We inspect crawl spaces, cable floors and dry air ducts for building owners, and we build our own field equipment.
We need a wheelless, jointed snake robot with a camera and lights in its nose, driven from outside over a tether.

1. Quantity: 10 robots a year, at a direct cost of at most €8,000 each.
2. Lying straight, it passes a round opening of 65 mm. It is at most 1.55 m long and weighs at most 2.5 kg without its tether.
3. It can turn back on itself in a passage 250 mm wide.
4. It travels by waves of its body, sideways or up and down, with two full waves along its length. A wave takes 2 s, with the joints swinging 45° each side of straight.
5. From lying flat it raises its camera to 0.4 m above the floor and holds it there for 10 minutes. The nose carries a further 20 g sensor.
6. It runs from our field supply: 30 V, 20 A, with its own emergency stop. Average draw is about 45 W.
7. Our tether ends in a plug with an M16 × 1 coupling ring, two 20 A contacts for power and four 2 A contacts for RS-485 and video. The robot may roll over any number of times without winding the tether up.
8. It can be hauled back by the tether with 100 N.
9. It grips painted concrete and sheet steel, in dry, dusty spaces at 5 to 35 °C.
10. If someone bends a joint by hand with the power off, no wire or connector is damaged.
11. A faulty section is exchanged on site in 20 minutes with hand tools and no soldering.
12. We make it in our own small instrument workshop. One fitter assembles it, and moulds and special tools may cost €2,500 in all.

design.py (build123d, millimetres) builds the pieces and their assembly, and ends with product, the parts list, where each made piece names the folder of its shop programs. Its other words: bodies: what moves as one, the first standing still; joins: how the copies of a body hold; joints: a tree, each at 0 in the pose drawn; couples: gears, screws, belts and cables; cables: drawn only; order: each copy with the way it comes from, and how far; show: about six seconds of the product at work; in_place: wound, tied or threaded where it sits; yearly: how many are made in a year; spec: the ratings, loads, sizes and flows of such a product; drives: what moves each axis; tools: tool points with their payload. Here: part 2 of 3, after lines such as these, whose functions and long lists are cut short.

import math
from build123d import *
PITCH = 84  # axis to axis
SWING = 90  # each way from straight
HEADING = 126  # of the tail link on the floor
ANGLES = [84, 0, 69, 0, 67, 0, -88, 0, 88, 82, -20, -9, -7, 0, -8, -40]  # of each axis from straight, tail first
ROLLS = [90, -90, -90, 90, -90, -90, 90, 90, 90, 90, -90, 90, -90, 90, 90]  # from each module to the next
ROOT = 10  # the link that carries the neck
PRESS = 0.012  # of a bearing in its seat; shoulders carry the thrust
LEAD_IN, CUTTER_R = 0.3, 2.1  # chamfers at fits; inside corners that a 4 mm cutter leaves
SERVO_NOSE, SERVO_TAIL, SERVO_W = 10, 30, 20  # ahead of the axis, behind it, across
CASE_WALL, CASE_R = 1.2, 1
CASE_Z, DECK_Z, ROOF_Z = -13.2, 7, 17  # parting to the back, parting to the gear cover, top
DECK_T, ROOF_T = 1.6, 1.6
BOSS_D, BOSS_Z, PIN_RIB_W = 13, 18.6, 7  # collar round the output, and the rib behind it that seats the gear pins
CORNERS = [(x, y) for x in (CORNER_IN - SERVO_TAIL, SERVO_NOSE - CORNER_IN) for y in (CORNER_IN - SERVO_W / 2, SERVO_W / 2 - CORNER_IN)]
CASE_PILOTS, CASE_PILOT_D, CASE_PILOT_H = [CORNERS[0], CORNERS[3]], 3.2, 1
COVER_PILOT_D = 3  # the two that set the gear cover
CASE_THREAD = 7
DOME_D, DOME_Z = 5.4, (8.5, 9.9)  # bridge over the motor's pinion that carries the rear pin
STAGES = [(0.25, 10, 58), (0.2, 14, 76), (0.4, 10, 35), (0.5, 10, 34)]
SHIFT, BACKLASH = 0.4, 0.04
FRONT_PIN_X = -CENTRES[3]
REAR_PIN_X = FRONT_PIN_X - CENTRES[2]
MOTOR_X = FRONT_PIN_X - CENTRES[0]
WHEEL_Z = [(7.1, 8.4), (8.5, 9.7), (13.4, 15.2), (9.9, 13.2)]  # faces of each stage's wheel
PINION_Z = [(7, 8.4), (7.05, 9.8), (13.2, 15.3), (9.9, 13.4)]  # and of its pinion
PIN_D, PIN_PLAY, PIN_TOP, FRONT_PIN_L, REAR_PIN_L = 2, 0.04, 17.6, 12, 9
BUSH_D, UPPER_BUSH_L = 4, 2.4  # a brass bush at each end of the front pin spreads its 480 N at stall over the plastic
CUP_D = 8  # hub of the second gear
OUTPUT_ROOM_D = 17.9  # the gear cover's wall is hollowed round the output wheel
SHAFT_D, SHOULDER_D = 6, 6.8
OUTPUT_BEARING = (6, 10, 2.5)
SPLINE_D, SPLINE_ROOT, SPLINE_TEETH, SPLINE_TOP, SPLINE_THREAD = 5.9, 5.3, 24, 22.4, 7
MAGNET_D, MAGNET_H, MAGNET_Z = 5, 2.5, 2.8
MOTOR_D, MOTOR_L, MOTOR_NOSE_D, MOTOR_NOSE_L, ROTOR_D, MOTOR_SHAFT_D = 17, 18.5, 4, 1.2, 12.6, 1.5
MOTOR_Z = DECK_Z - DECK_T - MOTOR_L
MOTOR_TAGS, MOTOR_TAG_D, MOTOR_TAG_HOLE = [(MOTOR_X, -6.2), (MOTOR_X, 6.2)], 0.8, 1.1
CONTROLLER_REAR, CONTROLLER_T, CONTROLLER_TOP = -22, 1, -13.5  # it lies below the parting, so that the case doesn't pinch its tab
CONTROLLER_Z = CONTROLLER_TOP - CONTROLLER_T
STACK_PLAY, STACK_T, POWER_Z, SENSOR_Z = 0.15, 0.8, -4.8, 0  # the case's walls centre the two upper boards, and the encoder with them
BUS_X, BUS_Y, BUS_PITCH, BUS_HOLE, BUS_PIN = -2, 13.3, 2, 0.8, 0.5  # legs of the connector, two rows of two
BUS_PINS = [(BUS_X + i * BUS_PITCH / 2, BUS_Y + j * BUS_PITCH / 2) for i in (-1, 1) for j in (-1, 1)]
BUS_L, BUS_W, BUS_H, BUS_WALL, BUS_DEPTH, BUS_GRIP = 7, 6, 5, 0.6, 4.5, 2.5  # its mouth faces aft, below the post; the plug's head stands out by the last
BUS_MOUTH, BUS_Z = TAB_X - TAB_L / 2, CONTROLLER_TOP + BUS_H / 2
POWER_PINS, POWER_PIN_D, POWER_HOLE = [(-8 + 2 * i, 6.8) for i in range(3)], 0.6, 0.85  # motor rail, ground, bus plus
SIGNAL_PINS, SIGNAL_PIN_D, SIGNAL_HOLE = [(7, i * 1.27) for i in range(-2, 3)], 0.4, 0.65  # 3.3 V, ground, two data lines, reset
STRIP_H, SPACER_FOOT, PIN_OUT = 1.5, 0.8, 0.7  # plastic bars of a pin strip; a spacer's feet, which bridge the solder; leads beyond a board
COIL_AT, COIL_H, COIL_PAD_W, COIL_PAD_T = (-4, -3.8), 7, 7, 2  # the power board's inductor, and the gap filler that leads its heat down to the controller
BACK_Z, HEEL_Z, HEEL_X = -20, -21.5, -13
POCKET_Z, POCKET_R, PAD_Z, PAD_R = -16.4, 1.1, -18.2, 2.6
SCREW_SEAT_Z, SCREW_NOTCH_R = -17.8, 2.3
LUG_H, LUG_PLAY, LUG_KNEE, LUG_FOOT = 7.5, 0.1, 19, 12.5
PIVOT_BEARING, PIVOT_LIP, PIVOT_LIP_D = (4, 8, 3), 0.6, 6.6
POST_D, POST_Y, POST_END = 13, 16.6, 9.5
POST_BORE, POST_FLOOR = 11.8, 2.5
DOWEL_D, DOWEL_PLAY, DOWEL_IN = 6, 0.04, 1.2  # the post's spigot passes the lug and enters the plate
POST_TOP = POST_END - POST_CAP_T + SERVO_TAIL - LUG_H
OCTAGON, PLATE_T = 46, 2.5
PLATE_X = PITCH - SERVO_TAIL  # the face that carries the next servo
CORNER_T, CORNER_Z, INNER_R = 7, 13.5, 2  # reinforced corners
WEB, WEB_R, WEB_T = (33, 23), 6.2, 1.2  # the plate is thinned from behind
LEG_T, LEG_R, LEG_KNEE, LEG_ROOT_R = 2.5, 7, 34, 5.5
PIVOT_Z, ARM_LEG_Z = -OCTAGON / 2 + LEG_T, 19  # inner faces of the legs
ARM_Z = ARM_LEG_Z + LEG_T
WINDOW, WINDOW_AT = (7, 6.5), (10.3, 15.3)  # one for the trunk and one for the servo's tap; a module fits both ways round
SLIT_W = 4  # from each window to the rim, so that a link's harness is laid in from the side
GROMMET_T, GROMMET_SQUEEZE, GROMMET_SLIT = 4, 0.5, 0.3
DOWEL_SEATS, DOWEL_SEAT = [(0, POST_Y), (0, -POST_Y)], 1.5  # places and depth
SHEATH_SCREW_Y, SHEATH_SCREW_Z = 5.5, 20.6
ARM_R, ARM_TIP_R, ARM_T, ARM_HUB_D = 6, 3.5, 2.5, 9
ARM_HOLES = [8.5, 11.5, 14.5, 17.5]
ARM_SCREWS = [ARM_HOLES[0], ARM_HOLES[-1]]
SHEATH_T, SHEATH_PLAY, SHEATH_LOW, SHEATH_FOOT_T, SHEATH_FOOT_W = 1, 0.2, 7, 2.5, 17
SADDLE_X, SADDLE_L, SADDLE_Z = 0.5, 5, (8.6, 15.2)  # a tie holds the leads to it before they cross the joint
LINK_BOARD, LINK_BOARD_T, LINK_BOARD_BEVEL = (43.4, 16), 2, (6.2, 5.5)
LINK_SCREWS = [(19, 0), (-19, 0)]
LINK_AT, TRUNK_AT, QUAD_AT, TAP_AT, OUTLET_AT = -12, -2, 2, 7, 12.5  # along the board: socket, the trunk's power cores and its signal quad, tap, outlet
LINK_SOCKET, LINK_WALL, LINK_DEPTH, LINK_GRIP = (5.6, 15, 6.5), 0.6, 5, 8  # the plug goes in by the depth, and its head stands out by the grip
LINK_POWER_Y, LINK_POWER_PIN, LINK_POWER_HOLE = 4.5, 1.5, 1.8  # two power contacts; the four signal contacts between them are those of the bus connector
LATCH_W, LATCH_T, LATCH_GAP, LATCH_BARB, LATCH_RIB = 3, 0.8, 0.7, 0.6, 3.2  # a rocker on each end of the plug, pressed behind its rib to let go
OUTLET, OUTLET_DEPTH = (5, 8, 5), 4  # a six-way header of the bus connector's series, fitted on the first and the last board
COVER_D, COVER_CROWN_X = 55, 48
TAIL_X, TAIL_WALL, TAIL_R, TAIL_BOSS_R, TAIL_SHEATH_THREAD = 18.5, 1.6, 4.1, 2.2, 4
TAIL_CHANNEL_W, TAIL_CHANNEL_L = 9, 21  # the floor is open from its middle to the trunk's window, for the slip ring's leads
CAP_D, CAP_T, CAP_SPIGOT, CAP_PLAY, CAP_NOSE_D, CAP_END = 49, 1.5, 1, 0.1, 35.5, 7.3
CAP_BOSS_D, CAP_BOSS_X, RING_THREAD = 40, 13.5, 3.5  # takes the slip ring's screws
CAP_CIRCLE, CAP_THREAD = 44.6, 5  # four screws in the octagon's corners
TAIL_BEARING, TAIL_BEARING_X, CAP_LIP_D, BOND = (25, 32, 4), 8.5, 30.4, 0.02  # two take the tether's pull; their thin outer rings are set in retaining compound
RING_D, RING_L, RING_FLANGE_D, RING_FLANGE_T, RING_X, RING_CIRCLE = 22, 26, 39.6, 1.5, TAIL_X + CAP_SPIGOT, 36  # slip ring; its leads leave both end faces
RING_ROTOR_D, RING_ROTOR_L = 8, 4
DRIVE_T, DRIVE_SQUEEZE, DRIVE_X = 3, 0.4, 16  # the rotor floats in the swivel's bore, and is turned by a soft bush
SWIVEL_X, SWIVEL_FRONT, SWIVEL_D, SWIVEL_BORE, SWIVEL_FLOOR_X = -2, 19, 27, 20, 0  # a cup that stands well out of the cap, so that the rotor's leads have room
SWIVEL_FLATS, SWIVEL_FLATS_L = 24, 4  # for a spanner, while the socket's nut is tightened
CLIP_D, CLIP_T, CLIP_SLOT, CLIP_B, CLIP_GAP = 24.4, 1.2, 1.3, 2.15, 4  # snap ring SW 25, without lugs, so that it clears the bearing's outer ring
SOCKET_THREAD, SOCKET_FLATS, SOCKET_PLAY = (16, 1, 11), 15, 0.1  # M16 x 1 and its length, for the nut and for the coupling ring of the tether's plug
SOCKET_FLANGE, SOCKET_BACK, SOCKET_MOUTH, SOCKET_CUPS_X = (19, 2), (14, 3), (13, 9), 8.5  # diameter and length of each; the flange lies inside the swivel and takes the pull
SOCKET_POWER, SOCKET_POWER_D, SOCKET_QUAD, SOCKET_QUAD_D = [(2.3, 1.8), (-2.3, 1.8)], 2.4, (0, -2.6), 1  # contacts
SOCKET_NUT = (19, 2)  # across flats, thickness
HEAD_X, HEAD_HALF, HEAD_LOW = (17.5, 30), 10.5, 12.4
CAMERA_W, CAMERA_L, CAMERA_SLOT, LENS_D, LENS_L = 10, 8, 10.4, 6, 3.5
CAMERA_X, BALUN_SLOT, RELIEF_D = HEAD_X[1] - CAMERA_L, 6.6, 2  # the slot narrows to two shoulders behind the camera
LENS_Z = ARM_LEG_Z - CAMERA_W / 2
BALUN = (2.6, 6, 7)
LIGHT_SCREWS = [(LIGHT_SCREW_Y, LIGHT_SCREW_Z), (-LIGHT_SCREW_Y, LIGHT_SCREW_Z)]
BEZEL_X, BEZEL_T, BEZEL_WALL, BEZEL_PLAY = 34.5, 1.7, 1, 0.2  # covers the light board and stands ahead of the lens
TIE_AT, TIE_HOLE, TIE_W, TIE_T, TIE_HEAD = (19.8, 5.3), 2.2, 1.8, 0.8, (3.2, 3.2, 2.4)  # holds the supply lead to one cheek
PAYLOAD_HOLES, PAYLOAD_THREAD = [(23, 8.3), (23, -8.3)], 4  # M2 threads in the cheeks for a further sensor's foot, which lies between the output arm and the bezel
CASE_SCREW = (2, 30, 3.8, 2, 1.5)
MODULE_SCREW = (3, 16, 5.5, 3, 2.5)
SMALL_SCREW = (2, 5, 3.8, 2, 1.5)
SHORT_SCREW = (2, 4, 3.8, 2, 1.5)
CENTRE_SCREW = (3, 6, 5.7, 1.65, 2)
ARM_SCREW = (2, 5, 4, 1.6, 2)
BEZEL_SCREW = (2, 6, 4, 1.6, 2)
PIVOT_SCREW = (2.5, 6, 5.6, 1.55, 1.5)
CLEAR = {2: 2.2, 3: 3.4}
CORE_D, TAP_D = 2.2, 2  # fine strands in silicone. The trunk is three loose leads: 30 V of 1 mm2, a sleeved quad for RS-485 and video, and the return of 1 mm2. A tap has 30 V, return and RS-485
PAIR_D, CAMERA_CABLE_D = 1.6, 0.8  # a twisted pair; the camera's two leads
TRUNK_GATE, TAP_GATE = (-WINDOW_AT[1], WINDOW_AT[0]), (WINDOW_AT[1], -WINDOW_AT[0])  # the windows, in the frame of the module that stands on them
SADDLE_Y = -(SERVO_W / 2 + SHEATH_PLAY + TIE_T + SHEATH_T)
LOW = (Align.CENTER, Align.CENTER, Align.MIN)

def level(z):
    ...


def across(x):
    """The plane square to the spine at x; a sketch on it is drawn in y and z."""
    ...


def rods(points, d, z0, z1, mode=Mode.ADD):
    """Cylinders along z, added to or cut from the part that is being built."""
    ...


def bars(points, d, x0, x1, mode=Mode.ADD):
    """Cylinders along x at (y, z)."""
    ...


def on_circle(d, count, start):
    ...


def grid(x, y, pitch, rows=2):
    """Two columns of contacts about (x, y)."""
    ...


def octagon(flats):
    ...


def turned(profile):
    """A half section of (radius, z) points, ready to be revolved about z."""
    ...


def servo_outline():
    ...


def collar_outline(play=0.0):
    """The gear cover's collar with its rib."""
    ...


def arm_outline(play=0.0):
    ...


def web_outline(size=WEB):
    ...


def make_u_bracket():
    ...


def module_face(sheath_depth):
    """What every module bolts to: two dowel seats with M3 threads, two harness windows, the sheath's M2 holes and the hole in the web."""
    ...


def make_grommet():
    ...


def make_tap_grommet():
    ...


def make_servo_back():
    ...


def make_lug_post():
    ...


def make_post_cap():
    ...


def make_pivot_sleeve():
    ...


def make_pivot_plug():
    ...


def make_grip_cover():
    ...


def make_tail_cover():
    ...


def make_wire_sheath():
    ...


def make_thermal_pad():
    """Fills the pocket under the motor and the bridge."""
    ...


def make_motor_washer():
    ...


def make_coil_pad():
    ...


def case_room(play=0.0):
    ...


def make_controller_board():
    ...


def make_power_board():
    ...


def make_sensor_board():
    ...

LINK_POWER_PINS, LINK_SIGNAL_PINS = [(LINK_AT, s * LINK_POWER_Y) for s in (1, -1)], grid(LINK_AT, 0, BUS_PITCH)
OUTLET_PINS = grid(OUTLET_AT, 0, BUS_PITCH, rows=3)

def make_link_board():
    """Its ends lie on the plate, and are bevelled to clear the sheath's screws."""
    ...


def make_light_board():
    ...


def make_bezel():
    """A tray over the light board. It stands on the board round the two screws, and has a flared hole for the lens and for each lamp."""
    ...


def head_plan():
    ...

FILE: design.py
def make_head_frame():
    with BuildPart() as frame:
        extrude(level(ARM_LEG_Z) * head_plan(), amount=LEG_T, dir=(0, 0, 1))
        with Locations((HEAD_X[0], 0, HEAD_LOW)):
            Box(HEAD_X[1] - HEAD_X[0], 2 * HEAD_HALF, ARM_LEG_Z - HEAD_LOW, align=(Align.MIN, Align.CENTER, Align.MIN))
        with BuildSketch(level(ARM_LEG_Z)):  # camera and balun lie between two cheeks
            Rectangle(PITCH, BALUN_SLOT)
            with Locations((CAMERA_X, 0)):
                Rectangle(2 * CAMERA_L, CAMERA_SLOT, align=(Align.MIN, Align.CENTER))
            with Locations((CAMERA_X + RELIEF_D / 2, 0)):  # clears the camera's corners
                SlotCenterToCenter(CAMERA_SLOT, RELIEF_D, rotation=90)
        extrude(amount=HEAD_LOW - ARM_LEG_Z, mode=Mode.SUBTRACT)
        rods([(x, 0) for x in ARM_SCREWS], ARM_SCREW[0], ARM_LEG_Z, ARM_Z, Mode.SUBTRACT)
        rods([TIE_AT], TIE_HOLE, HEAD_LOW, ARM_Z, Mode.SUBTRACT)
        rods(PAYLOAD_HOLES, SMALL_SCREW[0], ARM_Z - PAYLOAD_THREAD, ARM_Z, Mode.SUBTRACT)
        bars(LIGHT_SCREWS, SMALL_SCREW[0], HEAD_X[1] - CAP_THREAD, HEAD_X[1], Mode.SUBTRACT)
    return frame.part


CAP_HOLES = on_circle(CAP_CIRCLE, 4, 22.5)
RING_HOLES = on_circle(RING_CIRCLE, 3, 30)


def tail_room(*posts):
    """The housing's inside, which leaves a boss round each of the cap's screws and round the posts."""
    with BuildSketch() as room:
        add(octagon(OCTAGON - 2 * TAIL_WALL - 2 * TAIL_R))
        with Locations(*CAP_HOLES):
            Circle(TAIL_BOSS_R + TAIL_R, mode=Mode.SUBTRACT)
        for y, z in posts:
            with Locations((y, z + math.copysign(DOWEL_D / 2, z))):
                SlotCenterToCenter(DOWEL_D, DOWEL_D + TAIL_WALL + 2 * TAIL_R, rotation=90, mode=Mode.SUBTRACT)
        offset(amount=TAIL_R)
    return room.sketch


def tail_channels():
    """From the hole in the floor to the trunk's window, and narrower to the tap's, so that the leads are laid in with their plugs on."""
    with BuildSketch() as channels:
        with Locations(Rot(0, 0, math.degrees(math.atan2(WINDOW_AT[1], WINDOW_AT[0])))):
            SlotOverall(TAIL_CHANNEL_L, TAIL_CHANNEL_W, align=(Align.MIN, Align.CENTER))
            SlotOverall(TAIL_CHANNEL_L, SLIT_W + 2 * LEAD_IN, align=(Align.MAX, Align.CENTER))
            SlotOverall(TAIL_CHANNEL_L, TAIL_CHANNEL_W)
    return channels.sketch


def make_tail_housing():
    with BuildPart() as housing:
        extrude(across(TAIL_X) * octagon(OCTAGON), amount=PLATE_X - TAIL_X)
        extrude(across(TAIL_X) * tail_room(), amount=PLATE_X - CORNER_T - TAIL_X, dir=(1, 0, 0), mode=Mode.SUBTRACT)
        extrude(across(TAIL_X) * tail_room(*DOWEL_SEATS), amount=PLATE_X - PLATE_T - TAIL_X, dir=(1, 0, 0), mode=Mode.SUBTRACT)
        extrude(across(PLATE_X - WEB_T) * web_outline(), amount=-PLATE_T, mode=Mode.SUBTRACT)
        bars(CAP_HOLES, SMALL_SCREW[0], TAIL_X, TAIL_X + CAP_THREAD, Mode.SUBTRACT)
        module_face(TAIL_SHEATH_THREAD)
        extrude(across(PLATE_X) * tail_channels(), amount=-PLATE_T, mode=Mode.SUBTRACT)
    return housing.part


def cap_profiles():
    """(radius, x) of the tail cap's outside and of its bore, both from the rear. The spigot sits between the housing's bosses."""
    nose, spigot, seat = CAP_NOSE_D / 2, (CAP_CIRCLE - CAP_PLAY) / 2 - TAIL_BOSS_R, (TAIL_BEARING[1] + BOND) / 2
    outside = [(nose - 2 * LEAD_IN, CAP_END), (nose, CAP_END + 2 * LEAD_IN), (nose, CAP_BOSS_X), (CAP_BOSS_D / 2, CAP_BOSS_X), (CAP_BOSS_D / 2, TAIL_X - CAP_T),
               (CAP_D / 2 - LEAD_IN, TAIL_X - CAP_T), (CAP_D / 2, TAIL_X - CAP_T + LEAD_IN), (CAP_D / 2, TAIL_X), (spigot, TAIL_X), (spigot, RING_X - LEAD_IN), (spigot - LEAD_IN, RING_X)]
    bore = [(CAP_LIP_D / 2, CAP_END), (CAP_LIP_D / 2, TAIL_BEARING_X), (seat, TAIL_BEARING_X), (seat, RING_X - LEAD_IN), (seat + LEAD_IN, RING_X)]
    return outside, bore


def make_tail_cap():
    outside, bore = cap_profiles()
    with BuildPart() as cap:
        revolve(turned([*outside, *reversed(bore)]), Axis.Z)
        rods(CAP_HOLES, CLEAR[2], TAIL_X - CAP_T, TAIL_X, Mode.SUBTRACT)
        rods(RING_HOLES, SHORT_SCREW[0], RING_X - RING_THREAD, RING_X, Mode.SUBTRACT)
    return cap.part


def swivel_profiles():
    """(radius, x) of the swivel's outside, without the circlip's groove, and of its bore, both from the rear."""
    body, r, bore = SWIVEL_D / 2, (TAIL_BEARING[0] + PRESS) / 2, SWIVEL_BORE / 2
    outside = [(body - LEAD_IN, SWIVEL_X), (body, SWIVEL_X + LEAD_IN), (body, TAIL_BEARING_X), (r, TAIL_BEARING_X), (r, SWIVEL_FRONT - LEAD_IN), (r - LEAD_IN, SWIVEL_FRONT)]
    return outside, [(bore, SWIVEL_FLOOR_X), (bore, SWIVEL_FRONT - LEAD_IN), (bore + LEAD_IN, SWIVEL_FRONT)]


def socket_section(play=0.0):
    """The socket's thread has two flats, which keep it from turning."""
    with BuildSketch() as section:
        Circle((SOCKET_THREAD[0] + play) / 2)
        Rectangle(SWIVEL_D, SOCKET_FLATS + play, mode=Mode.INTERSECT)
    return section.sketch


TAIL_BEARINGS = [TAIL_BEARING_X, TAIL_BEARING_X + TAIL_BEARING[2]]
CLIP_X = TAIL_BEARINGS[-1] + TAIL_BEARING[2]


def make_swivel():
    outside, bore = swivel_profiles()
    with BuildPart() as swivel:
        revolve(turned([(0, SWIVEL_X), *outside, *reversed(bore), (0, SWIVEL_FLOOR_X)]), Axis.Z)
        with BuildSketch(level(CLIP_X)):
            Circle(SWIVEL_D)
            Circle(CLIP_D / 2, mode=Mode.SUBTRACT)
        extrude(amount=CLIP_SLOT, mode=Mode.SUBTRACT)
        extrude(level(SWIVEL_X) * socket_section(SOCKET_PLAY), amount=SWIVEL_FLOOR_X - SWIVEL_X, mode=Mode.SUBTRACT)
        with Locations(*[(0, side * (SWIVEL_FLATS + SWIVEL_D) / 2, SWIVEL_X) for side in (1, -1)]):
            Box(SWIVEL_D, SWIVEL_D, SWIVEL_FLATS_L, align=LOW, mode=Mode.SUBTRACT)
    return swivel.part


def make_drive_bush():
    """Squeezed between the slip ring's rotor and the swivel's bore."""
    with BuildPart() as bush:
        rods([(0, 0)], SWIVEL_BORE + DRIVE_SQUEEZE, 0, DRIVE_T)
        rods([(0, 0)], RING_ROTOR_D - DRIVE_SQUEEZE, 0, DRIVE_T, Mode.SUBTRACT)
    return bush.part


# ---------------------------------------------------------------- the bought servo


def teeth(module, count, shift, turn=0.0):
    """An involute outline of 20 degrees, with a tooth at the angle turn."""
    pressure, pitch = math.radians(20), module * count / 2
    base, root, tip = pitch * math.cos(pressure), pitch - module * (1.25 - shift), pitch + module * (1 + shift)
    involute = lambda a: math.tan(a) - a
    at_base = (module * (math.pi / 2 + 2 * shift * math.tan(pressure)) - BACKLASH / 2) / (2 * pitch) + involute(pressure)
    half = lambda r: at_base - involute(math.acos(min(base / r, 1)))
    start = max(base, root)
    radii = [start, (2 * start + tip) / 3, tip]
    point = lambda i, r, side: (r * math.cos(a := math.radians(turn) + 2 * math.pi * i / count + side * half(r)), r * math.sin(a))
    edges = []
    for i in range(count):
        rise, fall = [point(i, r, -1) for r in radii], [point(i, r, 1) for r in reversed(radii)]
        gap = [fall[-1], *([point(i, root, 1), point(i + 1, root, -1)] if root < base else []), point(i + 1, start, -1)]
        edges += [Edge.make_three_point_arc(*rise), Edge.make_line(rise[-1], fall[0]), Edge.make_three_point_arc(*fall), *(Edge.make_line(a, b) for a, b in zip(gap, gap[1:]))]
    return Face(Wire(edges))


def pinion(stage, half_turn=False):
    module, count, _ = STAGES[stage]
    extrude(level(PINION_Z[stage][0]) * teeth(module, count, SHIFT, 180 / count * half_turn), amount=PINION_Z[stage][1] - PINION_Z[stage][0], dir=(0, 0, 1))


def wheel(stage):
    module, _, count = STAGES[stage]
    extrude(level(WHEEL_Z[stage][0]) * teeth(module, count, -SHIFT), amount=WHEEL_Z[stage][1] - WHEEL_Z[stage][0], dir=(0, 0, 1))


def spline(play=0.0):
    points = [p for pair in zip(on_circle(SPLINE_D + play, SPLINE_TEETH, 0), on_circle(SPLINE_ROOT + play, SPLINE_TEETH, 180 / SPLINE_TEETH)) for p in pair]
    with BuildSketch() as outline:
        Polygon(*points, align=None)
    return outline.sketch


LOWER_BEARING_Z, UPPER_BEARING_Z = DECK_Z - OUTPUT_BEARING[2], ROOF_Z - ROOF_T
PINS = [(FRONT_PIN_X, 0), (REAR_PIN_X, 0)]


def make_servo_case():
    under = DECK_Z - DECK_T
    with BuildPart() as case:
        extrude(level(CASE_Z) * servo_outline(), amount=DECK_Z - CASE_Z)
        extrude(level(CASE_Z) * case_room(), amount=under - CASE_Z, mode=Mode.SUBTRACT)
        rods([(MOTOR_X, 0)], MOTOR_D, CASE_Z, under, Mode.SUBTRACT)
        rods([(0, 0)], BOSS_D, LOWER_BEARING_Z - 0.7, under)
        rods([(0, 0)], OUTPUT_BEARING[1] - 2 * PRESS, LOWER_BEARING_Z, DECK_Z, Mode.SUBTRACT)
        rods([(0, 0)], OUTPUT_BEARING[1] - 1.2, CASE_Z, DECK_Z, Mode.SUBTRACT)
        rods([(REAR_PIN_X, 0)], DOME_D, DECK_Z, DOME_Z[1])
        rods([(FRONT_PIN_X, 0)], STAGES[0][0] * (STAGES[0][2] + 3), DECK_Z, DOME_Z[1], Mode.SUBTRACT)  # room for the first wheel
        rods([(MOTOR_X, 0)], MOTOR_NOSE_D + 0.05, under, DOME_Z[0], Mode.SUBTRACT)
        rods(PINS[:1], BUSH_D, under, DECK_Z, Mode.SUBTRACT)
        rods(PINS[1:], PIN_D, PIN_TOP - REAR_PIN_L, DOME_Z[1], Mode.SUBTRACT)
        rods(CASE_PILOTS, CASE_PILOT_D, CASE_Z - CASE_PILOT_H, CASE_Z)
        rods(CASE_PILOTS, COVER_PILOT_D, DECK_Z, DECK_Z + CASE_PILOT_H)
        rods(CORNERS, CLEAR[2], CASE_Z - CASE_PILOT_H, DECK_Z + CASE_PILOT_H, Mode.SUBTRACT)
    return case.part


def make_gear_cover():
    with BuildPart() as cover:
        extrude(level(DECK_Z) * servo_outline(), amount=ROOF_Z - DECK_Z)
        chamfer(cover.faces().sort_by(Axis.Z)[-1].edges(), 0.8)
        extrude(level(UPPER_BEARING_Z) * collar_outline(), amount=BOSS_Z - UPPER_BEARING_Z)
        chamfer(cover.faces().sort_by(Axis.Z)[-1].edges(), 0.6)
        with BuildSketch(level(DECK_Z)):
            with Locations((REAR_PIN_X / 2, 0)):
                SlotCenterToCenter(-REAR_PIN_X, SERVO_W - 2 * CASE_WALL)
        extrude(amount=UPPER_BEARING_Z - DECK_Z, mode=Mode.SUBTRACT)
        rods([(0, 0)], OUTPUT_ROOM_D, DECK_Z, UPPER_BEARING_Z, Mode.SUBTRACT)
        rods([(0, 0)], OUTPUT_BEARING[1] - 2 * PRESS, DECK_Z, UPPER_BEARING_Z + OUTPUT_BEARING[2], Mode.SUBTRACT)
        rods([(0, 0)], OUTPUT_BEARING[1] - 1.2, DECK_Z, BOSS_Z, Mode.SUBTRACT)
        rods(PINS[:1], BUSH_D, DECK_Z, UPPER_BEARING_Z + UPPER_BUSH_L, Mode.SUBTRACT)
        rods(PINS[1:], PIN_D, DECK_Z, PIN_TOP + 0.1, Mode.SUBTRACT)
        rods(CASE_PILOTS, COVER_PILOT_D + 0.05, DECK_Z, DECK_Z + CASE_PILOT_H + 0.1, Mode.SUBTRACT)
        rods(CORNERS, CASE_SCREW[0], DECK_Z, DECK_Z + CASE_THREAD, Mode.SUBTRACT)
    return cover.part


def make_motor():
    top = MOTOR_Z + MOTOR_L
    with BuildPart() as motor:
        rods([(0, 0)], MOTOR_D, MOTOR_Z, top)
        chamfer(motor.faces().sort_by(Axis.Z)[-1].edges(), 0.5)
        rods([(0, 0)], MOTOR_NOSE_D, top, top + MOTOR_NOSE_L)
        rods([(x - MOTOR_X, y) for x, y in MOTOR_TAGS], MOTOR_TAG_D, CONTROLLER_Z - PIN_OUT, MOTOR_Z)  # insulated from the can
        rods([(0, 0)], ROTOR_D + 0.6, MOTOR_Z + 2.5, top - 1, Mode.SUBTRACT)
        rods([(0, 0)], MOTOR_SHAFT_D + PIN_PLAY, MOTOR_Z + 0.8, top + MOTOR_NOSE_L, Mode.SUBTRACT)
    return motor.part


def make_rotor():
    with BuildPart() as rotor:
        rods([(0, 0)], MOTOR_SHAFT_D, MOTOR_Z + 0.9, PINION_Z[0][0])
        rods([(0, 0)], ROTOR_D / 3, MOTOR_Z + 2.6, MOTOR_Z + MOTOR_L - 1.1)  # commutator and collar
        rods([(0, 0)], ROTOR_D, MOTOR_Z + 5, MOTOR_Z + MOTOR_L - 1.5)
        pinion(0, half_turn=True)
    return rotor.part


def make_first_gear():
    with BuildPart() as gear:
        wheel(0)
        extrude(level(DECK_Z) * teeth(*STAGES[1][:2], SHIFT, 180 / STAGES[1][1]), amount=DOME_Z[1] - DECK_Z, dir=(0, 0, 1), mode=Mode.SUBTRACT)  # keyed on the pinion's teeth
    return gear.part


def make_first_pinion():
    with BuildPart() as gear:
        pinion(1, half_turn=True)
        rods([(0, 0)], PIN_D + PIN_PLAY, DECK_Z, ROOF_Z, Mode.SUBTRACT)
    return gear.part


def make_second_gear():
    with BuildPart() as gear:
        wheel(1)
        pinion(2)
        rods([(0, 0)], CUP_D, WHEEL_Z[1][1], PINION_Z[2][0])
        rods([(0, 0)], DOME_D + 0.4, DECK_Z, DOME_Z[1] + 0.1, Mode.SUBTRACT)
        rods([(0, 0)], PIN_D + PIN_PLAY, DECK_Z, ROOF_Z, Mode.SUBTRACT)
    return gear.part


def make_third_gear():
    with BuildPart() as gear:
        wheel(2)
        pinion(3, half_turn=True)
        rods([(0, 0)], PIN_D + PIN_PLAY, DECK_Z, ROOF_Z, Mode.SUBTRACT)
    return gear.part


def make_output_gear():
    with BuildPart() as gear:
        wheel(3)
        rods([(0, 0)], SHOULDER_D, DECK_Z, UPPER_BEARING_Z)
        rods([(0, 0)], SHAFT_D, LOWER_BEARING_Z, BOSS_Z)
        extrude(level(BOSS_Z) * spline(), amount=SPLINE_TOP - BOSS_Z)
        rods([(0, 0)], CENTRE_SCREW[0], SPLINE_TOP - SPLINE_THREAD, SPLINE_TOP, Mode.SUBTRACT)
        rods([(0, 0)], MAGNET_D + 0.05, LOWER_BEARING_Z, MAGNET_Z + MAGNET_H, Mode.SUBTRACT)
    return gear.part


def make_output_arm():
    with BuildPart() as arm:
        extrude(level(ARM_Z) * arm_outline(), amount=ARM_T, dir=(0, 0, 1))
        chamfer(arm.faces().sort_by(Axis.Z)[-1].edges(), LEAD_IN)
        rods([(0, 0)], ARM_HUB_D, ARM_LEG_Z, ARM_Z)
        extrude(level(ARM_LEG_Z) * spline(0.02), amount=SPLINE_TOP - ARM_LEG_Z, mode=Mode.SUBTRACT)
        rods([(0, 0)], CLEAR[3], ARM_LEG_Z, ARM_Z + ARM_T, Mode.SUBTRACT)
        rods([(x, 0) for x in ARM_HOLES], CLEAR[2], ARM_Z, ARM_Z + ARM_T, Mode.SUBTRACT)
    return arm.part


# ---------------------------------------------------------------- other bought parts


def ring(bore, outside, width):
    with BuildPart() as part:
        Cylinder(outside / 2, width, align=LOW)
        Cylinder(bore / 2, width, align=LOW, mode=Mode.SUBTRACT)
    return part.part


def make_inner_ring(bore, outside, width):
    return ring(bore, bore + 0.32 * (outside - bore), width)


def make_outer_ring(bore, outside, width):
    """With the balls and shields, which stand back from the ring's faces."""
    with BuildPart() as part:
        Cylinder(outside / 2, width, align=LOW)
        rods([(0, 0)], bore + 0.32 * (outside - bore) + 0.06, 0, width, Mode.SUBTRACT)
        for z in (0, width - 0.2):
            rods([(0, 0)], bore + 0.7 * (outside - bore), z, z + 0.2, Mode.SUBTRACT)
    return part.part


def make_pin(d, length):
    with BuildPart() as pin:
        Cylinder(d / 2, length, align=LOW)
        chamfer(pin.edges().filter_by(GeomType.CIRCLE), 0.15)
    return pin.part


def make_screw(d, length, head, height, key, kind="cap"):
    """The origin lies in the face that bears on the work (for a countersunk screw, in the top of its head)."""
    r, top = head / 2, 0 if kind == "countersunk" else height
    crown = {"cap": [(d / 2, 0), (r, 0), (r, 0.9 * height), (r - 0.1 * height, height)],
             "button": [(d / 2, 0), (r, 0), (r, 0.15 * height), (0.85 * r, 0.55 * height), (0.45 * r, height)],
             "pan": [(d / 2, 0), (r, 0), (r, 0.45 * height), (0.85 * r, 0.8 * height), (0.6 * r, height)],
             "countersunk": [(d / 2, -height), (r, 0)]}[kind]
    with BuildPart() as screw:
        revolve(turned([(0, -length), (0.38 * d, -length), (d / 2, 0.12 * d - length), *crown, (0, top)]), Axis.Z)
        with BuildSketch(level(top)):
            if kind == "pan":
                Rectangle(key, key / 4)
                Rectangle(key / 4, key)
            else:
                RegularPolygon(key / 2, 6, major_radius=False)
        extrude(amount=-0.55 * height, mode=Mode.SUBTRACT)
    return screw.part


def pin_strip(points, d):
    """Stiff wires that join the three boards. One plastic bar stands on the controller, and the power board lies on the other."""
    (x0, y0), (x1, y1) = points[0], points[-1]
    with BuildPart() as strip:
        rods(points, d, CONTROLLER_Z - PIN_OUT, SENSOR_Z + STACK_T + PIN_OUT)
        with Locations(*[((x0 + x1) / 2, (y0 + y1) / 2, z) for z in (CONTROLLER_TOP, POWER_Z - STRIP_H)]):
            Box(x1 - x0 + 3 * d, y1 - y0 + 3 * d, STRIP_H, align=LOW)
    return strip.part


def make_power_strip():
    return pin_strip(POWER_PINS, POWER_PIN_D)


def make_signal_strip():
    return pin_strip(SIGNAL_PINS, SIGNAL_PIN_D)


def spacer_bar(points, d):
    """Slips over a strip's wires, and sets the sensor board's height above the power board."""
    (x0, y0), (x1, y1), low = points[0], points[-1], POWER_Z + STACK_T
    span, turn = math.dist(points[0], points[-1]) + 3 * d, math.degrees(math.atan2(y1 - y0, x1 - x0))
    with BuildPart() as spacer:
        with Locations(Location(((x0 + x1) / 2, (y0 + y1) / 2, low), (0, 0, turn))):
            Box(span + 2 * SPACER_FOOT, 3 * d, SENSOR_Z - low, align=LOW)
            Box(span, 3 * d, SPACER_FOOT, align=LOW, mode=Mode.SUBTRACT)
        rods(points, d + PIN_PLAY, low, SENSOR_Z, Mode.SUBTRACT)
    return spacer.part


def make_power_spacer():
    return spacer_bar(POWER_PINS, POWER_PIN_D)


def make_signal_spacer():
    return spacer_bar(SIGNAL_PINS, SIGNAL_PIN_D)


AHEAD, BEHIND = (Align.MIN, Align.CENTER, Align.CENTER), (Align.MAX, Align.CENTER, Align.CENTER)
BUS_CONTACTS = [(y, BUS_Z + x - BUS_X) for x, y in BUS_PINS]  # the upper row bends down to the front legs
LINK_MOUTH, OUTLET_MOUTH = LINK_BOARD_T + LINK_SOCKET[2], LINK_BOARD_T + OUTLET[2]  # above the link board's underside
LINK_CATCH = LINK_MOUTH - 3 * LATCH_BARB


def make_bus_connector():
    with BuildPart() as connector:
        with Locations((BUS_MOUTH, BUS_Y, BUS_Z)):
            Box(BUS_L, BUS_W, BUS_H, align=AHEAD)
            Box(BUS_DEPTH, BUS_W - 2 * BUS_WALL, BUS_H - 2 * BUS_WALL, align=AHEAD, mode=Mode.SUBTRACT)
        with Locations((BUS_MOUTH, BUS_Y, BUS_Z + BUS_H / 2)):  # keyway
            Box(BUS_DEPTH, 2, 2 * BUS_WALL, align=AHEAD, mode=Mode.SUBTRACT)
        for (x, y), (_, z) in zip(BUS_PINS, BUS_CONTACTS):
            bars([(y, z)], BUS_PIN, BUS_MOUTH + 1, x)
            rods([(x, y)], BUS_PIN, CONTROLLER_Z - PIN_OUT, z)
            with Locations((x, y, z)):
                Box(1.2 * BUS_PIN, 1.2 * BUS_PIN, 1.2 * BUS_PIN)
    return connector.part


def make_bus_plug():
    with BuildPart() as plug:
        with Locations((BUS_MOUTH, BUS_Y, BUS_Z)):
            Box(BUS_GRIP, BUS_W, BUS_H, align=BEHIND)
            Box(BUS_DEPTH, BUS_W - 2 * BUS_WALL - 0.1, BUS_H - 2 * BUS_WALL - 0.1, align=AHEAD)
        with Locations((BUS_MOUTH, BUS_Y, BUS_Z + BUS_H / 2 - BUS_WALL)):  # key
            Box(BUS_DEPTH, 1.8, 2 * BUS_WALL, align=AHEAD)
        bars(BUS_CONTACTS, BUS_PIN, BUS_MOUTH, BUS_MOUTH + BUS_DEPTH, Mode.SUBTRACT)
    return plug.part

def plug_nose(x, shell, play):
    """The section inside a header's shell, less the play, with one corner cut off as its key."""
    with BuildSketch() as section:
        with Locations((x, 0)):
            Rectangle(*(size - 2 * LINK_WALL - play for size in shell[:2]))
        chamfer(section.vertices().group_by(Axis.Y)[0].sort_by(Axis.X)[0], 0.8)
    return section.sketch


def header(x, shell, depth, *contacts):
    """An upright header on the link board, built into the current part; contacts are pairs of places and a diameter."""
    mouth = LINK_BOARD_T + shell[2]
    with Locations((x, 0, LINK_BOARD_T)):
        Box(*shell, align=LOW)
    extrude(level(mouth) * plug_nose(x, shell, 0), amount=-depth, mode=Mode.SUBTRACT)
    for points, d in contacts:
        rods(points, d, -PIN_OUT, mouth - 1)


def header_plug(x, shell, depth, grip, *contacts):
    """The plug of such a header, with one wire to a contact. The crimps lie in its nose, and its head guides the insulation behind them."""
    mouth = LINK_BOARD_T + shell[2]
    with Locations((x, 0, mouth)):
        Box(*shell[:2], grip, align=LOW)
    extrude(level(mouth) * plug_nose(x, shell, 0.1), amount=-depth)
    for points, d in contacts:
        rods(points, d, mouth - depth, mouth, Mode.SUBTRACT)


def on_both_ends(*profile):
    """Part of a latch on each end of the link socket or its plug, from (distance off that end, z)."""
    with BuildSketch(across(LINK_AT)) as pair:
        Polygon(*[(LINK_SOCKET[1] / 2 + out, z) for out, z in profile], align=None)
        mirror(about=Plane.YZ)
    return pair.sketch


LINK_CONTACTS = [(LINK_POWER_PINS, LINK_POWER_PIN), (LINK_SIGNAL_PINS, BUS_PIN)]


def make_link_socket():
    barbs = on_both_ends((0, LINK_CATCH), (LATCH_BARB, LINK_CATCH), (0, LINK_CATCH + 2 * LATCH_BARB))
    with BuildPart() as socket:
        header(LINK_AT, LINK_SOCKET, LINK_DEPTH, *LINK_CONTACTS)
        extrude(barbs, amount=LATCH_W / 2, both=True)
    return socket.part


def make_link_plug():
    back, hook, outer = LINK_MOUTH + LINK_GRIP, LINK_CATCH - 0.1, LATCH_GAP + LATCH_T
    rib, tip = back - LATCH_RIB, hook - 2 * LATCH_BARB
    latches = on_both_ends((LATCH_GAP, tip), (outer, tip), (outer, back), (LATCH_GAP, back), (LATCH_GAP, rib), (0, rib), (0, rib - LATCH_T), (LATCH_GAP, rib - LATCH_T),
                           (LATCH_GAP, hook), (LATCH_GAP - LATCH_BARB, hook))
    with BuildPart() as plug:
        header_plug(LINK_AT, LINK_SOCKET, LINK_DEPTH, LINK_GRIP, *LINK_CONTACTS)
        extrude(latches, amount=LATCH_W / 2, both=True)
    return plug.part


def make_outlet_header():
    with BuildPart() as outlet:
        header(OUTLET_AT, OUTLET, OUTLET_DEPTH, (OUTLET_PINS, BUS_PIN))
    return outlet.part


def make_outlet_plug():
    with BuildPart() as plug:
        header_plug(OUTLET_AT, OUTLET, OUTLET_DEPTH, OUTLET_DEPTH, (OUTLET_PINS, BUS_PIN))
    return plug.part


def on_saddle(d, row):
    """(y, z) of a lead that lies on the saddle: row 1 at its top, 0 in its middle, -1 at its foot."""
    low, high = SADDLE_Z
    return SADDLE_Y - d / 2, (low + high + row * (high - low - d)) / 2


def saddle_tie(d, outer_d=0):
    """Round the saddle, the leads on it and one more that may lie on the middle one, with its head on top."""
    (low, high), behind = SADDLE_Z, SADDLE_Y + SHEATH_T
    bulge = [(SADDLE_Y - d - outer_d, (low + high + side * outer_d) / 2) for side in (1, -1) if outer_d]
    inside = [(behind, low), (behind, high), (SADDLE_Y - d, high), *bulge, (SADDLE_Y - d, low)]
    with BuildPart() as tie:
        with BuildSketch(across(SADDLE_X)):
            Polygon(*inside, align=None)
            offset(amount=TIE_T)
            Polygon(*inside, align=None, mode=Mode.SUBTRACT)
        extrude(amount=TIE_W / 2, both=True, dir=(1, 0, 0))
        with Locations((SADDLE_X, SADDLE_Y + TIE_T / 2, high)):
            Box(*TIE_HEAD, align=(Align.CENTER, Align.MAX, Align.MIN))
    return tie.part


def make_harness_tie():
    return saddle_tie(CORE_D)


def make_tail_lead_tie():
    return saddle_tie(CORE_D, TAP_D)


def make_head_lead_tie():
    return saddle_tie(PAIR_D)


def make_camera():
    with BuildPart() as camera:
        with Locations((HEAD_X[1] - CAMERA_L / 2, 0, LENS_Z)):
            Box(CAMERA_L, CAMERA_W, CAMERA_W)
        bars([(0, LENS_Z)], LENS_D, HEAD_X[1], HEAD_X[1] + LENS_L)
        with Locations((HEAD_X[1] + LENS_L + LENS_D / 2 - 0.8, 0, LENS_Z)):  # the lens lies back in its barrel
            Sphere(LENS_D / 2, mode=Mode.SUBTRACT)
    return camera.part


def make_balun():
    with BuildPart() as balun:
        with Locations((CAMERA_X, 0, ARM_LEG_Z)):
            Box(*BALUN, align=(Align.MAX, Align.CENTER, Align.MAX))
    return balun.part


def make_cable_tie():
    """Through one cheek of the head and round it, with the supply lead beneath."""
    (x, y), low = TIE_AT, HEAD_LOW - PAIR_D
    inside = [(y + TIE_T / 2, ARM_Z), (y + TIE_T / 2, low), (HEAD_HALF, low), (HEAD_HALF, ARM_Z)]
    with BuildPart() as tie:
        with BuildSketch(across(x)):
            Polygon(*inside, align=None)
            offset(amount=TIE_T)
            Polygon(*inside, align=None, mode=Mode.SUBTRACT)
        extrude(amount=TIE_W / 2, both=True)
        with Locations((x, (y + HEAD_HALF) / 2, low)):
            Box(*TIE_HEAD, align=(Align.CENTER, Align.CENTER, Align.MAX))
    return tie.part


def make_slip_ring_body():
    with BuildPart() as body:
        rods([(0, 0)], RING_FLANGE_D, RING_X, RING_X + RING_FLANGE_T)
        rods([(0, 0)], RING_D, RING_X, RING_X + RING_L)
        rods([(0, 0)], RING_ROTOR_D + 0.06, RING_X, RING_X + RING_L - RING_FLANGE_T, Mode.SUBTRACT)
        rods(RING_HOLES, CLEAR[2], RING_X, RING_X + RING_FLANGE_T, Mode.SUBTRACT)
    return body.part


def make_slip_ring_rotor():
    with BuildPart() as rotor:
        rods([(0, 0)], RING_ROTOR_D, RING_X - RING_ROTOR_L, RING_X + RING_L - RING_FLANGE_T - 0.1)
    return rotor.part


def make_tether_socket():
    face, back = SWIVEL_FLOOR_X - SOCKET_THREAD[2], SWIVEL_FLOOR_X + SOCKET_FLANGE[1]
    with BuildPart() as socket:
        extrude(level(face) * socket_section(), amount=SOCKET_THREAD[2])
        rods([(0, 0)], SOCKET_FLANGE[0], SWIVEL_FLOOR_X, back)
        rods([(0, 0)], SOCKET_BACK[0], back, back + SOCKET_BACK[1])
        rods([(0, 0)], SOCKET_MOUTH[0], face, face + SOCKET_MOUTH[1], Mode.SUBTRACT)
        rods([(0, SOCKET_MOUTH[0] / 2)], 2, face, face + SOCKET_MOUTH[1])  # key
        rods(SOCKET_POWER, SOCKET_POWER_D, face + 2, SOCKET_CUPS_X)  # contacts, with their solder cups
        rods(grid(*SOCKET_QUAD, 2 * SOCKET_QUAD_D), SOCKET_QUAD_D, face + 2, SOCKET_CUPS_X)
    return socket.part


def make_socket_nut():
    with BuildPart() as nut:
        with BuildSketch():
            RegularPolygon(SOCKET_NUT[0] / 2, 6, major_radius=False)
            Circle(SOCKET_THREAD[0] / 2, mode=Mode.SUBTRACT)
        extrude(amount=SOCKET_NUT[1])
    return nut.part


def make_circlip():
    with BuildPart() as clip:
        with BuildSketch():
            Circle(CLIP_D / 2 + CLIP_B)
            Circle(CLIP_D / 2, mode=Mode.SUBTRACT)
            Rectangle(CLIP_GAP, CLIP_D, align=(Align.CENTER, Align.MAX), mode=Mode.SUBTRACT)
        extrude(amount=CLIP_T)
    return clip.part


# ---------------------------------------------------------------- places

COUNT = len(ANGLES)
SERVOS = [Pos(0, 0, COVER_D / 2) * Rot(0, 0, HEADING)]  # each module's frame
for angle, roll in zip(ANGLES, ROLLS):
    SERVOS.append(SERVOS[-1] * Rot(0, 0, angle) * Pos(PITCH, 0, 0) * Rot(roll, 0, 0))
OUTPUTS = [servo * Rot(0, 0, angle) for servo, angle in zip(SERVOS, ANGLES)]  # what each module turns
BRACKETS, HEAD = OUTPUTS[:-1], OUTPUTS[-1]
TAIL = SERVOS[0] * Rot(90, 0, 0) * Pos(-PITCH, 0, 0)
ALONG, FLIPPED = Plane.YZ.location, Rot(180, 0, 0)  # a part's z along the spine; a part's z reversed
RATIOS = [-wheel_teeth / pinion_teeth for _, pinion_teeth, wheel_teeth in STAGES]


def gear_places(stage, x):
    """The shaft that carries the pinion of that stage, in each servo, turned as its output's angle asks."""
    return [servo * Pos(x, 0, 0) * Rot(0, 0, angle * math.prod(RATIOS[stage:])) for servo, angle in zip(SERVOS, ANGLES)]


def each(frames, *places):
    return [frame * place for frame in frames for place in places or [Pos()]]


OUTPUT_BEARINGS = [Pos(0, 0, LOWER_BEARING_Z), Pos(0, 0, UPPER_BEARING_Z)]
PIVOT_BEARING_AT = Pos(0, 0, BACK_Z + PIVOT_LIP)
POSTS = [Pos(LUG_H - SERVO_TAIL, s * POST_Y, 0) * ALONG for s in (1, -1)]
TRUNK_GROMMET, TAP_GROMMET = (Pos(-SERVO_TAIL - GROMMET_T, *gate) * ALONG * Rot(0, 0, math.copysign(90, gate[1])) for gate in (TRUNK_GATE, TAP_GATE))
LINK_BOARD_AT = Plane((PLATE_X - PLATE_T, 0, 0), x_dir=(0, 1, 0), z_dir=(-1, 0, 0)).location
LINK_BOARDS = each(BRACKETS, LINK_BOARD_AT)
END_BOARDS = [LINK_BOARDS[0], LINK_BOARDS[-1]]  # their outlets feed the first servo and the head

if __name__ == "__main__":
    u_bracket, servo_back, lug_post, pivot_sleeve = make_u_bracket(), make_servo_back(), make_lug_post(), make_pivot_sleeve()
    grip_cover, wire_sheath, thermal_pad = make_grip_cover(), make_wire_sheath(), make_thermal_pad()
    controller_board, power_board, sensor_board = make_controller_board(), make_power_board(), make_sensor_board()
    servo_case, gear_cover, motor, rotor, output_arm = make_servo_case(), make_gear_cover(), make_motor(), make_rotor(), make_output_arm()
    post_cap, grommet, tap_grommet, coil_pad, motor_washer = make_post_cap(), make_grommet(), make_tap_grommet(), make_coil_pad(), make_motor_washer()
    first_pinion, lower_bush, upper_bush = make_first_pinion(), ring(PIN_D, BUSH_D, DECK_T), ring(PIN_D, BUSH_D, UPPER_BUSH_L)
    first_gear, second_gear, third_gear, output_gear = make_first_gear(), make_second_gear(), make_third_gear(), make_output_gear()
    front_pin, rear_pin, magnet = make_pin(PIN_D, FRONT_PIN_L), make_pin(PIN_D, REAR_PIN_L), make_pin(MAGNET_D, MAGNET_H)
    output_inner, output_outer = make_inner_ring(*OUTPUT_BEARING), make_outer_ring(*OUTPUT_BEARING)
    pivot_inner, pivot_outer = make_inner_ring(*PIVOT_BEARING), make_outer_ring(*PIVOT_BEARING)
    power_strip, signal_strip, bus_connector, bus_plug = make_power_strip(), make_signal_strip(), make_bus_connector(), make_bus_plug()
    power_spacer, signal_spacer = make_power_spacer(), make_signal_spacer()
    link_board, link_socket, link_plug, harness_tie = make_link_board(), make_link_socket(), make_link_plug(), make_harness_tie()
    outlet_header, outlet_plug = make_outlet_header(), make_outlet_plug()
    swivel_inner, swivel_outer, bezel_screw = make_inner_ring(*TAIL_BEARING), make_outer_ring(*TAIL_BEARING), make_screw(*BEZEL_SCREW, "pan")
    case_screw, module_screw, small_screw, short_screw = make_screw(*CASE_SCREW), make_screw(*MODULE_SCREW), make_screw(*SMALL_SCREW), make_screw(*SHORT_SCREW)
    centre_screw, arm_screw, pivot_screw = make_screw(*CENTRE_SCREW, "button"), make_screw(*ARM_SCREW, "pan"), make_screw(*PIVOT_SCREW, "countersunk")
    assembly = Compound(children=[
        *[at * u_bracket for at in BRACKETS],  # U-bracket
        *[at * grip_cover for at in BRACKETS],  # Grip cover
        *[at * servo_back for at in SERVOS],  # Servo back
        *[at * lug_post for at in each(SERVOS, *POSTS)],  # Lug post
        *[at * Pos(0, 0, POST_FLOOR) * module_screw for at in each(SERVOS, *POSTS)],  # Module screw
        *[at * Pos(0, 0, POST_TOP) * post_cap for at in each(SERVOS, *POSTS)],  # Post cap
        *[at * TRUNK_GROMMET * grommet for at in SERVOS[1:]],  # Grommet
        *[at * TAP_GROMMET * tap_grommet for at in SERVOS],  # Tap grommet
        *[at * wire_sheath for at in SERVOS],  # Wire sheath
        *[at * small_screw for at in each(SERVOS, *[Pos(SHEATH_FOOT_T - SERVO_TAIL, s * SHEATH_SCREW_Y, SHEATH_SCREW_Z) * ALONG for s in (1, -1)])],  # Sheath screw
        *[at * servo_case for at in SERVOS],  # Servo case
        *[at * gear_cover for at in SERVOS],  # Gear cover
        *[at * case_screw for at in each(SERVOS, *[Pos(x, y, SCREW_SEAT_Z) * FLIPPED for x, y in CORNERS])],  # Case screw
        *[at * Pos(MOTOR_X, 0, 0) * motor for at in SERVOS],  # Motor
        *[at * rotor for at in gear_places(0, MOTOR_X)],  # Rotor
        *[at * first_gear for at in gear_places(1, FRONT_PIN_X)],  # First gear
        *[at * first_pinion for at in gear_places(1, FRONT_PIN_X)],  # First gear pinion
        *[at * second_gear for at in gear_places(2, REAR_PIN_X)],  # Second gear
        *[at * third_gear for at in gear_places(3, FRONT_PIN_X)],  # Third gear
        *[at * output_gear for at in OUTPUTS],  # Output gear
        *[at * Pos(FRONT_PIN_X, 0, PIN_TOP - FRONT_PIN_L) * front_pin for at in SERVOS],  # Front gear pin
        *[at * Pos(REAR_PIN_X, 0, PIN_TOP - REAR_PIN_L) * rear_pin for at in SERVOS],  # Rear gear pin
        *[at * Pos(FRONT_PIN_X, 0, DECK_Z - DECK_T) * lower_bush for at in SERVOS],  # Lower pin bush
        *[at * Pos(FRONT_PIN_X, 0, UPPER_BEARING_Z) * upper_bush for at in SERVOS],  # Upper pin bush
        *[at * output_outer for at in each(SERVOS, *OUTPUT_BEARINGS)],  # Output bearing outer ring
        *[at * output_inner for at in each(OUTPUTS, *OUTPUT_BEARINGS)],  # Output bearing inner ring
        *[at * Pos(0, 0, MAGNET_Z) * magnet for at in OUTPUTS],  # Encoder magnet
        *[at * output_arm for at in OUTPUTS],  # Output arm
        *[at * Pos(0, 0, ARM_Z + ARM_T) * centre_screw for at in OUTPUTS],  # Centre screw
        *[at * arm_screw for at in each(OUTPUTS, *[Pos(x, 0, ARM_Z + ARM_T) for x in ARM_SCREWS])],  # Arm screw
        *[at * PIVOT_BEARING_AT * pivot_outer for at in SERVOS[:-1]],  # Pivot bearing outer ring
        *[at * PIVOT_BEARING_AT * pivot_inner for at in BRACKETS],  # Pivot bearing inner ring
        *[at * pivot_sleeve for at in BRACKETS],  # Pivot sleeve
        *[at * Pos(0, 0, -OCTAGON / 2) * FLIPPED * pivot_screw for at in BRACKETS],  # Pivot screw
        SERVOS[-1] * make_pivot_plug(),  # Pivot plug-1
        *[at * Pos(0, 0, PAD_Z) * thermal_pad for at in SERVOS],  # Thermal pad
        *[at * Pos(MOTOR_X, 0, CONTROLLER_TOP) * motor_washer for at in SERVOS],  # Motor washer
        *[at * Pos(0, 0, CONTROLLER_Z) * controller_board for at in SERVOS],  # Controller board
        *[at * Pos(*COIL_AT, CONTROLLER_TOP) * coil_pad for at in SERVOS],  # Inductor thermal pad
        *[at * Pos(0, 0, POWER_Z) * power_board for at in SERVOS],  # Power board
        *[at * Pos(0, 0, SENSOR_Z) * sensor_board for at in SERVOS],  # Encoder sensor board
        *[at * power_strip for at in SERVOS],  # Power pin strip
        *[at * signal_strip for at in SERVOS],  # Signal pin strip
        *[at * power_spacer for at in SERVOS],  # Power pin spacer
        *[at * signal_spacer for at in SERVOS],  # Signal pin spacer
        *[at * bus_connector for at in SERVOS],  # Bus connector
        *[at * bus_plug for at in SERVOS],  # Bus plug
        *[at * link_board for at in LINK_BOARDS],  # Link board
        *[at * short_screw for at in each(LINK_BOARDS, *[Pos(x, y, LINK_BOARD_T) for x, y in LINK_SCREWS])],  # Link board screw
        *[at * link_socket for at in LINK_BOARDS],  # Link socket
        *[at * link_plug for at in LINK_BOARDS],  # Link plug
        *[at * outlet_header for at in END_BOARDS],  # Outlet header
        *[at * outlet_plug for at in END_BOARDS],  # Outlet plug
        SERVOS[0] * make_tail_lead_tie(),  # Tail lead tie-1
        *[at * harness_tie for at in SERVOS[1:-1]],  # Harness tie
        SERVOS[-1] * make_head_lead_tie(),  # Head lead tie-1
        HEAD * make_head_frame(),  # Head frame-1
        HEAD * make_camera(),  # Camera-1
        HEAD * make_balun(),  # Video balun-1
        HEAD * Pos(HEAD_X[1], 0, 0) * ALONG * make_light_board(),  # Light board-1
        HEAD * Pos(HEAD_X[1], 0, 0) * ALONG * make_bezel(),  # Bezel-1
        *[HEAD * Pos(BEZEL_X - BEZEL_T, y, z) * ALONG * bezel_screw for y, z in LIGHT_SCREWS],  # Light board screw
        HEAD * make_cable_tie(),  # Cable tie-1
        TAIL * make_tail_housing(),  # Tail housing-1
        TAIL * make_tail_cover(),  # Tail cover-1
        TAIL * ALONG * make_tail_cap(),  # Tail cap-1
        *[TAIL * ALONG * Pos(x, y, TAIL_X - CAP_T) * FLIPPED * small_screw for x, y in CAP_HOLES],  # Cap screw
        *[TAIL * ALONG * Pos(0, 0, x) * swivel_outer for x in TAIL_BEARINGS],  # Swivel bearing outer ring
        *[TAIL * ALONG * Pos(0, 0, x) * swivel_inner for x in TAIL_BEARINGS],  # Swivel bearing inner ring
        TAIL * ALONG * make_swivel(),  # Swivel-1
        TAIL * ALONG * Pos(0, 0, CLIP_X) * make_circlip(),  # Circlip-1
        TAIL * ALONG * make_tether_socket(),  # Tether socket-1
        TAIL * ALONG * Pos(0, 0, SWIVEL_X - SOCKET_NUT[1]) * make_socket_nut(),  # Socket nut-1
        TAIL * ALONG * Pos(0, 0, DRIVE_X) * make_drive_bush(),  # Drive bush-1
        TAIL * ALONG * make_slip_ring_body(),  # Slip ring body-1
        TAIL * ALONG * make_slip_ring_rotor(),  # Slip ring rotor-1
        *[TAIL * ALONG * Pos(x, y, RING_X + RING_FLANGE_T) * short_screw for x, y in RING_HOLES],  # Slip ring screw
    ])

# ---------------------------------------------------------------- product

MODULES = range(1, COUNT + 1)
X, Y, Z = (1, 0, 0), (0, 1, 0), (0, 0, 1)
AFT, DOWN = (-1, 0, 0), (0, 0, -1)
FIXED = {"Servo back": 1, "Lug post": 2, "Module screw": 2, "Post cap": 2, "Tap grommet": 1, "Wire sheath": 1, "Sheath screw": 2, "Servo case": 1, "Gear cover": 1, "Case screw": 4,
         "Motor": 1, "Front gear pin": 1, "Rear gear pin": 1, "Lower pin bush": 1, "Upper pin bush": 1, "Output bearing outer ring": 2, "Thermal pad": 1, "Inductor thermal pad": 1, "Motor washer": 1,
         "Controller board": 1, "Power board": 1, "Encoder sensor board": 1, "Power pin strip": 1, "Signal pin strip": 1, "Power pin spacer": 1, "Signal pin spacer": 1,
         "Bus connector": 1, "Bus plug": 1}  # copies in a module that stay with the servo's case
TURNING = {"Output gear": 1, "Output bearing inner ring": 2, "Encoder magnet": 1, "Output arm": 1, "Centre screw": 1, "Arm screw": 2}  # and that turn with its output
CARRIED = {"U-bracket": 1, "Grip cover": 1, "Pivot bearing inner ring": 1, "Pivot sleeve": 1, "Pivot screw": 1, "Grommet": 1,
           "Link board": 1, "Link board screw": 2, "Link socket": 1, "Link plug": 1}  # and that come with its bracket
OUTLETS = {1: 1, COUNT - 1: 2}  # the brackets whose link board has an outlet, and its number
SHAFTS = [("Rotor", MOTOR_X), ("First gear", FRONT_PIN_X), ("Second gear", REAR_PIN_X), ("Third gear", FRONT_PIN_X), ("Output gear", 0)]
PINIONS = ["Rotor", "First gear pinion", "Second gear", "Third gear"]


def copies(piece, k):
    """The copies of a piece in module k."""
    count = {**FIXED, **TURNING, **CARRIED}.get(piece, 1)
    return [f"{piece}-{(k - 1) * count + i + 1}" for i in range(count)]


def one(piece, k):
    return f"{piece}-{k}"


def several(piece, count):
    return [one(piece, i + 1) for i in range(count)]


def tie(k):
    return {1: "Tail lead tie-1", COUNT: "Head lead tie-1"}.get(k, one("Harness tie", k - 1))


def outlet(piece, k):
    """The outlet's header or plug on bracket k, if it has one."""
    return [one(f"Outlet {piece}", OUTLETS[k])] if k in OUTLETS else []


def link(k):
    """Link k carries servo k."""
    return f"link {k}" if k <= COUNT else "head"


def spot(frame, point):
    return [round(v, 3) for v in (frame * Pos(*point)).position]


def way(frame, direction):
    return [round(v, 6) for v in ((frame * Pos(*direction)).position - frame.position).normalized()]


def move(frame, by):
    return [round(v, 4) for v in (frame * Pos(*by)).position - frame.position]


def link_copies(k):
    own = [c for piece in FIXED for c in copies(piece, k)] + [tie(k), one("Pivot bearing outer ring", k) if k < COUNT else "Pivot plug-1"] if k <= COUNT else []
    driven = [c for piece in [*TURNING, *[*CARRIED] * (k <= COUNT)] for c in copies(piece, k - 1)] + outlet("header", k - 1) + outlet("plug", k - 1) if k > 1 else []
    tail = ["Tail housing-1", "Tail cover-1", "Tail cap-1", "Slip ring body-1", *several("Swivel bearing outer ring", 2), *several("Cap screw", 4), *several("Slip ring screw", 3)]
    head = ["Head frame-1", "Camera-1", "Video balun-1", "Light board-1", "Bezel-1", *several("Light board screw", 2), "Cable tie-1"]
    return own + driven + tail * (k == 1) + head * (k > COUNT)


def axis_joint(k):
    """Behind the root the tree runs toward the tail, with the axis reversed, so that a positive move always turns the output the same way."""
    ahead, servo, angle = k >= ROOT, SERVOS[k - 1], ANGLES[k - 1]
    return {"name": f"axis {k}", "type": "hinge", "on": link(k if ahead else k + 1), "moves": link(k + 1 if ahead else k),
            "at": spot(servo, (0, 0, 0)), "axis": way(servo, Z if ahead else DOWN), "range": [-SWING - angle, SWING - angle]}


def shaft(stage, k):
    return f"axis {k}" if stage == len(STAGES) else f"{SHAFTS[stage][0].lower()} {k}"


def module_joins(k):
    lower, upper = copies("Output bearing outer ring", k)
    plate, cover = (one("U-bracket", k - 1), one("Grip cover", k - 1)) if k > 1 else ("Tail housing-1", "Tail cover-1")
    # The servo's own fits are drawn without their interference; the small plugs are held by their contacts and locks, pads and washer by their own tack
    pairs = [("Lower pin bush", "Servo case", "press"), ("Upper pin bush", "Gear cover", "press"), ("Front gear pin", "Lower pin bush", "press"), ("Rear gear pin", "Servo case", "press"),
             ("Motor", "Servo case", "press"), ("Encoder magnet", "Output gear", "glue"),
             ("Thermal pad", "Servo back", "glue"), ("Inductor thermal pad", "Controller board", "glue"), ("Motor washer", "Controller board", "glue"),
             ("Motor", "Controller board", "solder"), ("Bus connector", "Controller board", "solder"), ("Bus plug", "Bus connector", "press"),
             *[(strip, board, "solder") for strip in ("Power pin strip", "Signal pin strip") for board in ("Controller board", "Power board", "Encoder sensor board")],
             *[("Pivot bearing outer ring", "Servo back", "press"), ("Pivot sleeve", "Pivot bearing inner ring", "press"), ("Grommet", "U-bracket", "press"),
               ("Link socket", "Link board", "solder"), ("Link plug", "Link socket", "snap")] * (k < COUNT)]
    return [*[[one(a, k), one(b, k), how] for a, b, how in pairs], [lower, one("Servo case", k), "press"], [upper, one("Gear cover", k), "press"],
            *[[inner, one("Output gear", k), "press"] for inner in copies("Output bearing inner ring", k)], [cover, plate, "snap" if k > 1 else "press"],
            *[[cap, post, "glue"] for cap, post in zip(copies("Post cap", k), copies("Lug post", k))], [one("Tap grommet", k), plate, "press"], [tie(k), one("Wire sheath", k), "tie"],
            *[join for socket, plug in zip(outlet("header", k), outlet("plug", k)) for join in ([socket, one("Link board", k), "solder"], [plug, socket, "press"])]]


def put(frame, names, direction=None, travel=0):
    return {"put": names, **({"from": way(frame, direction), "travel": travel} if direction else {})}
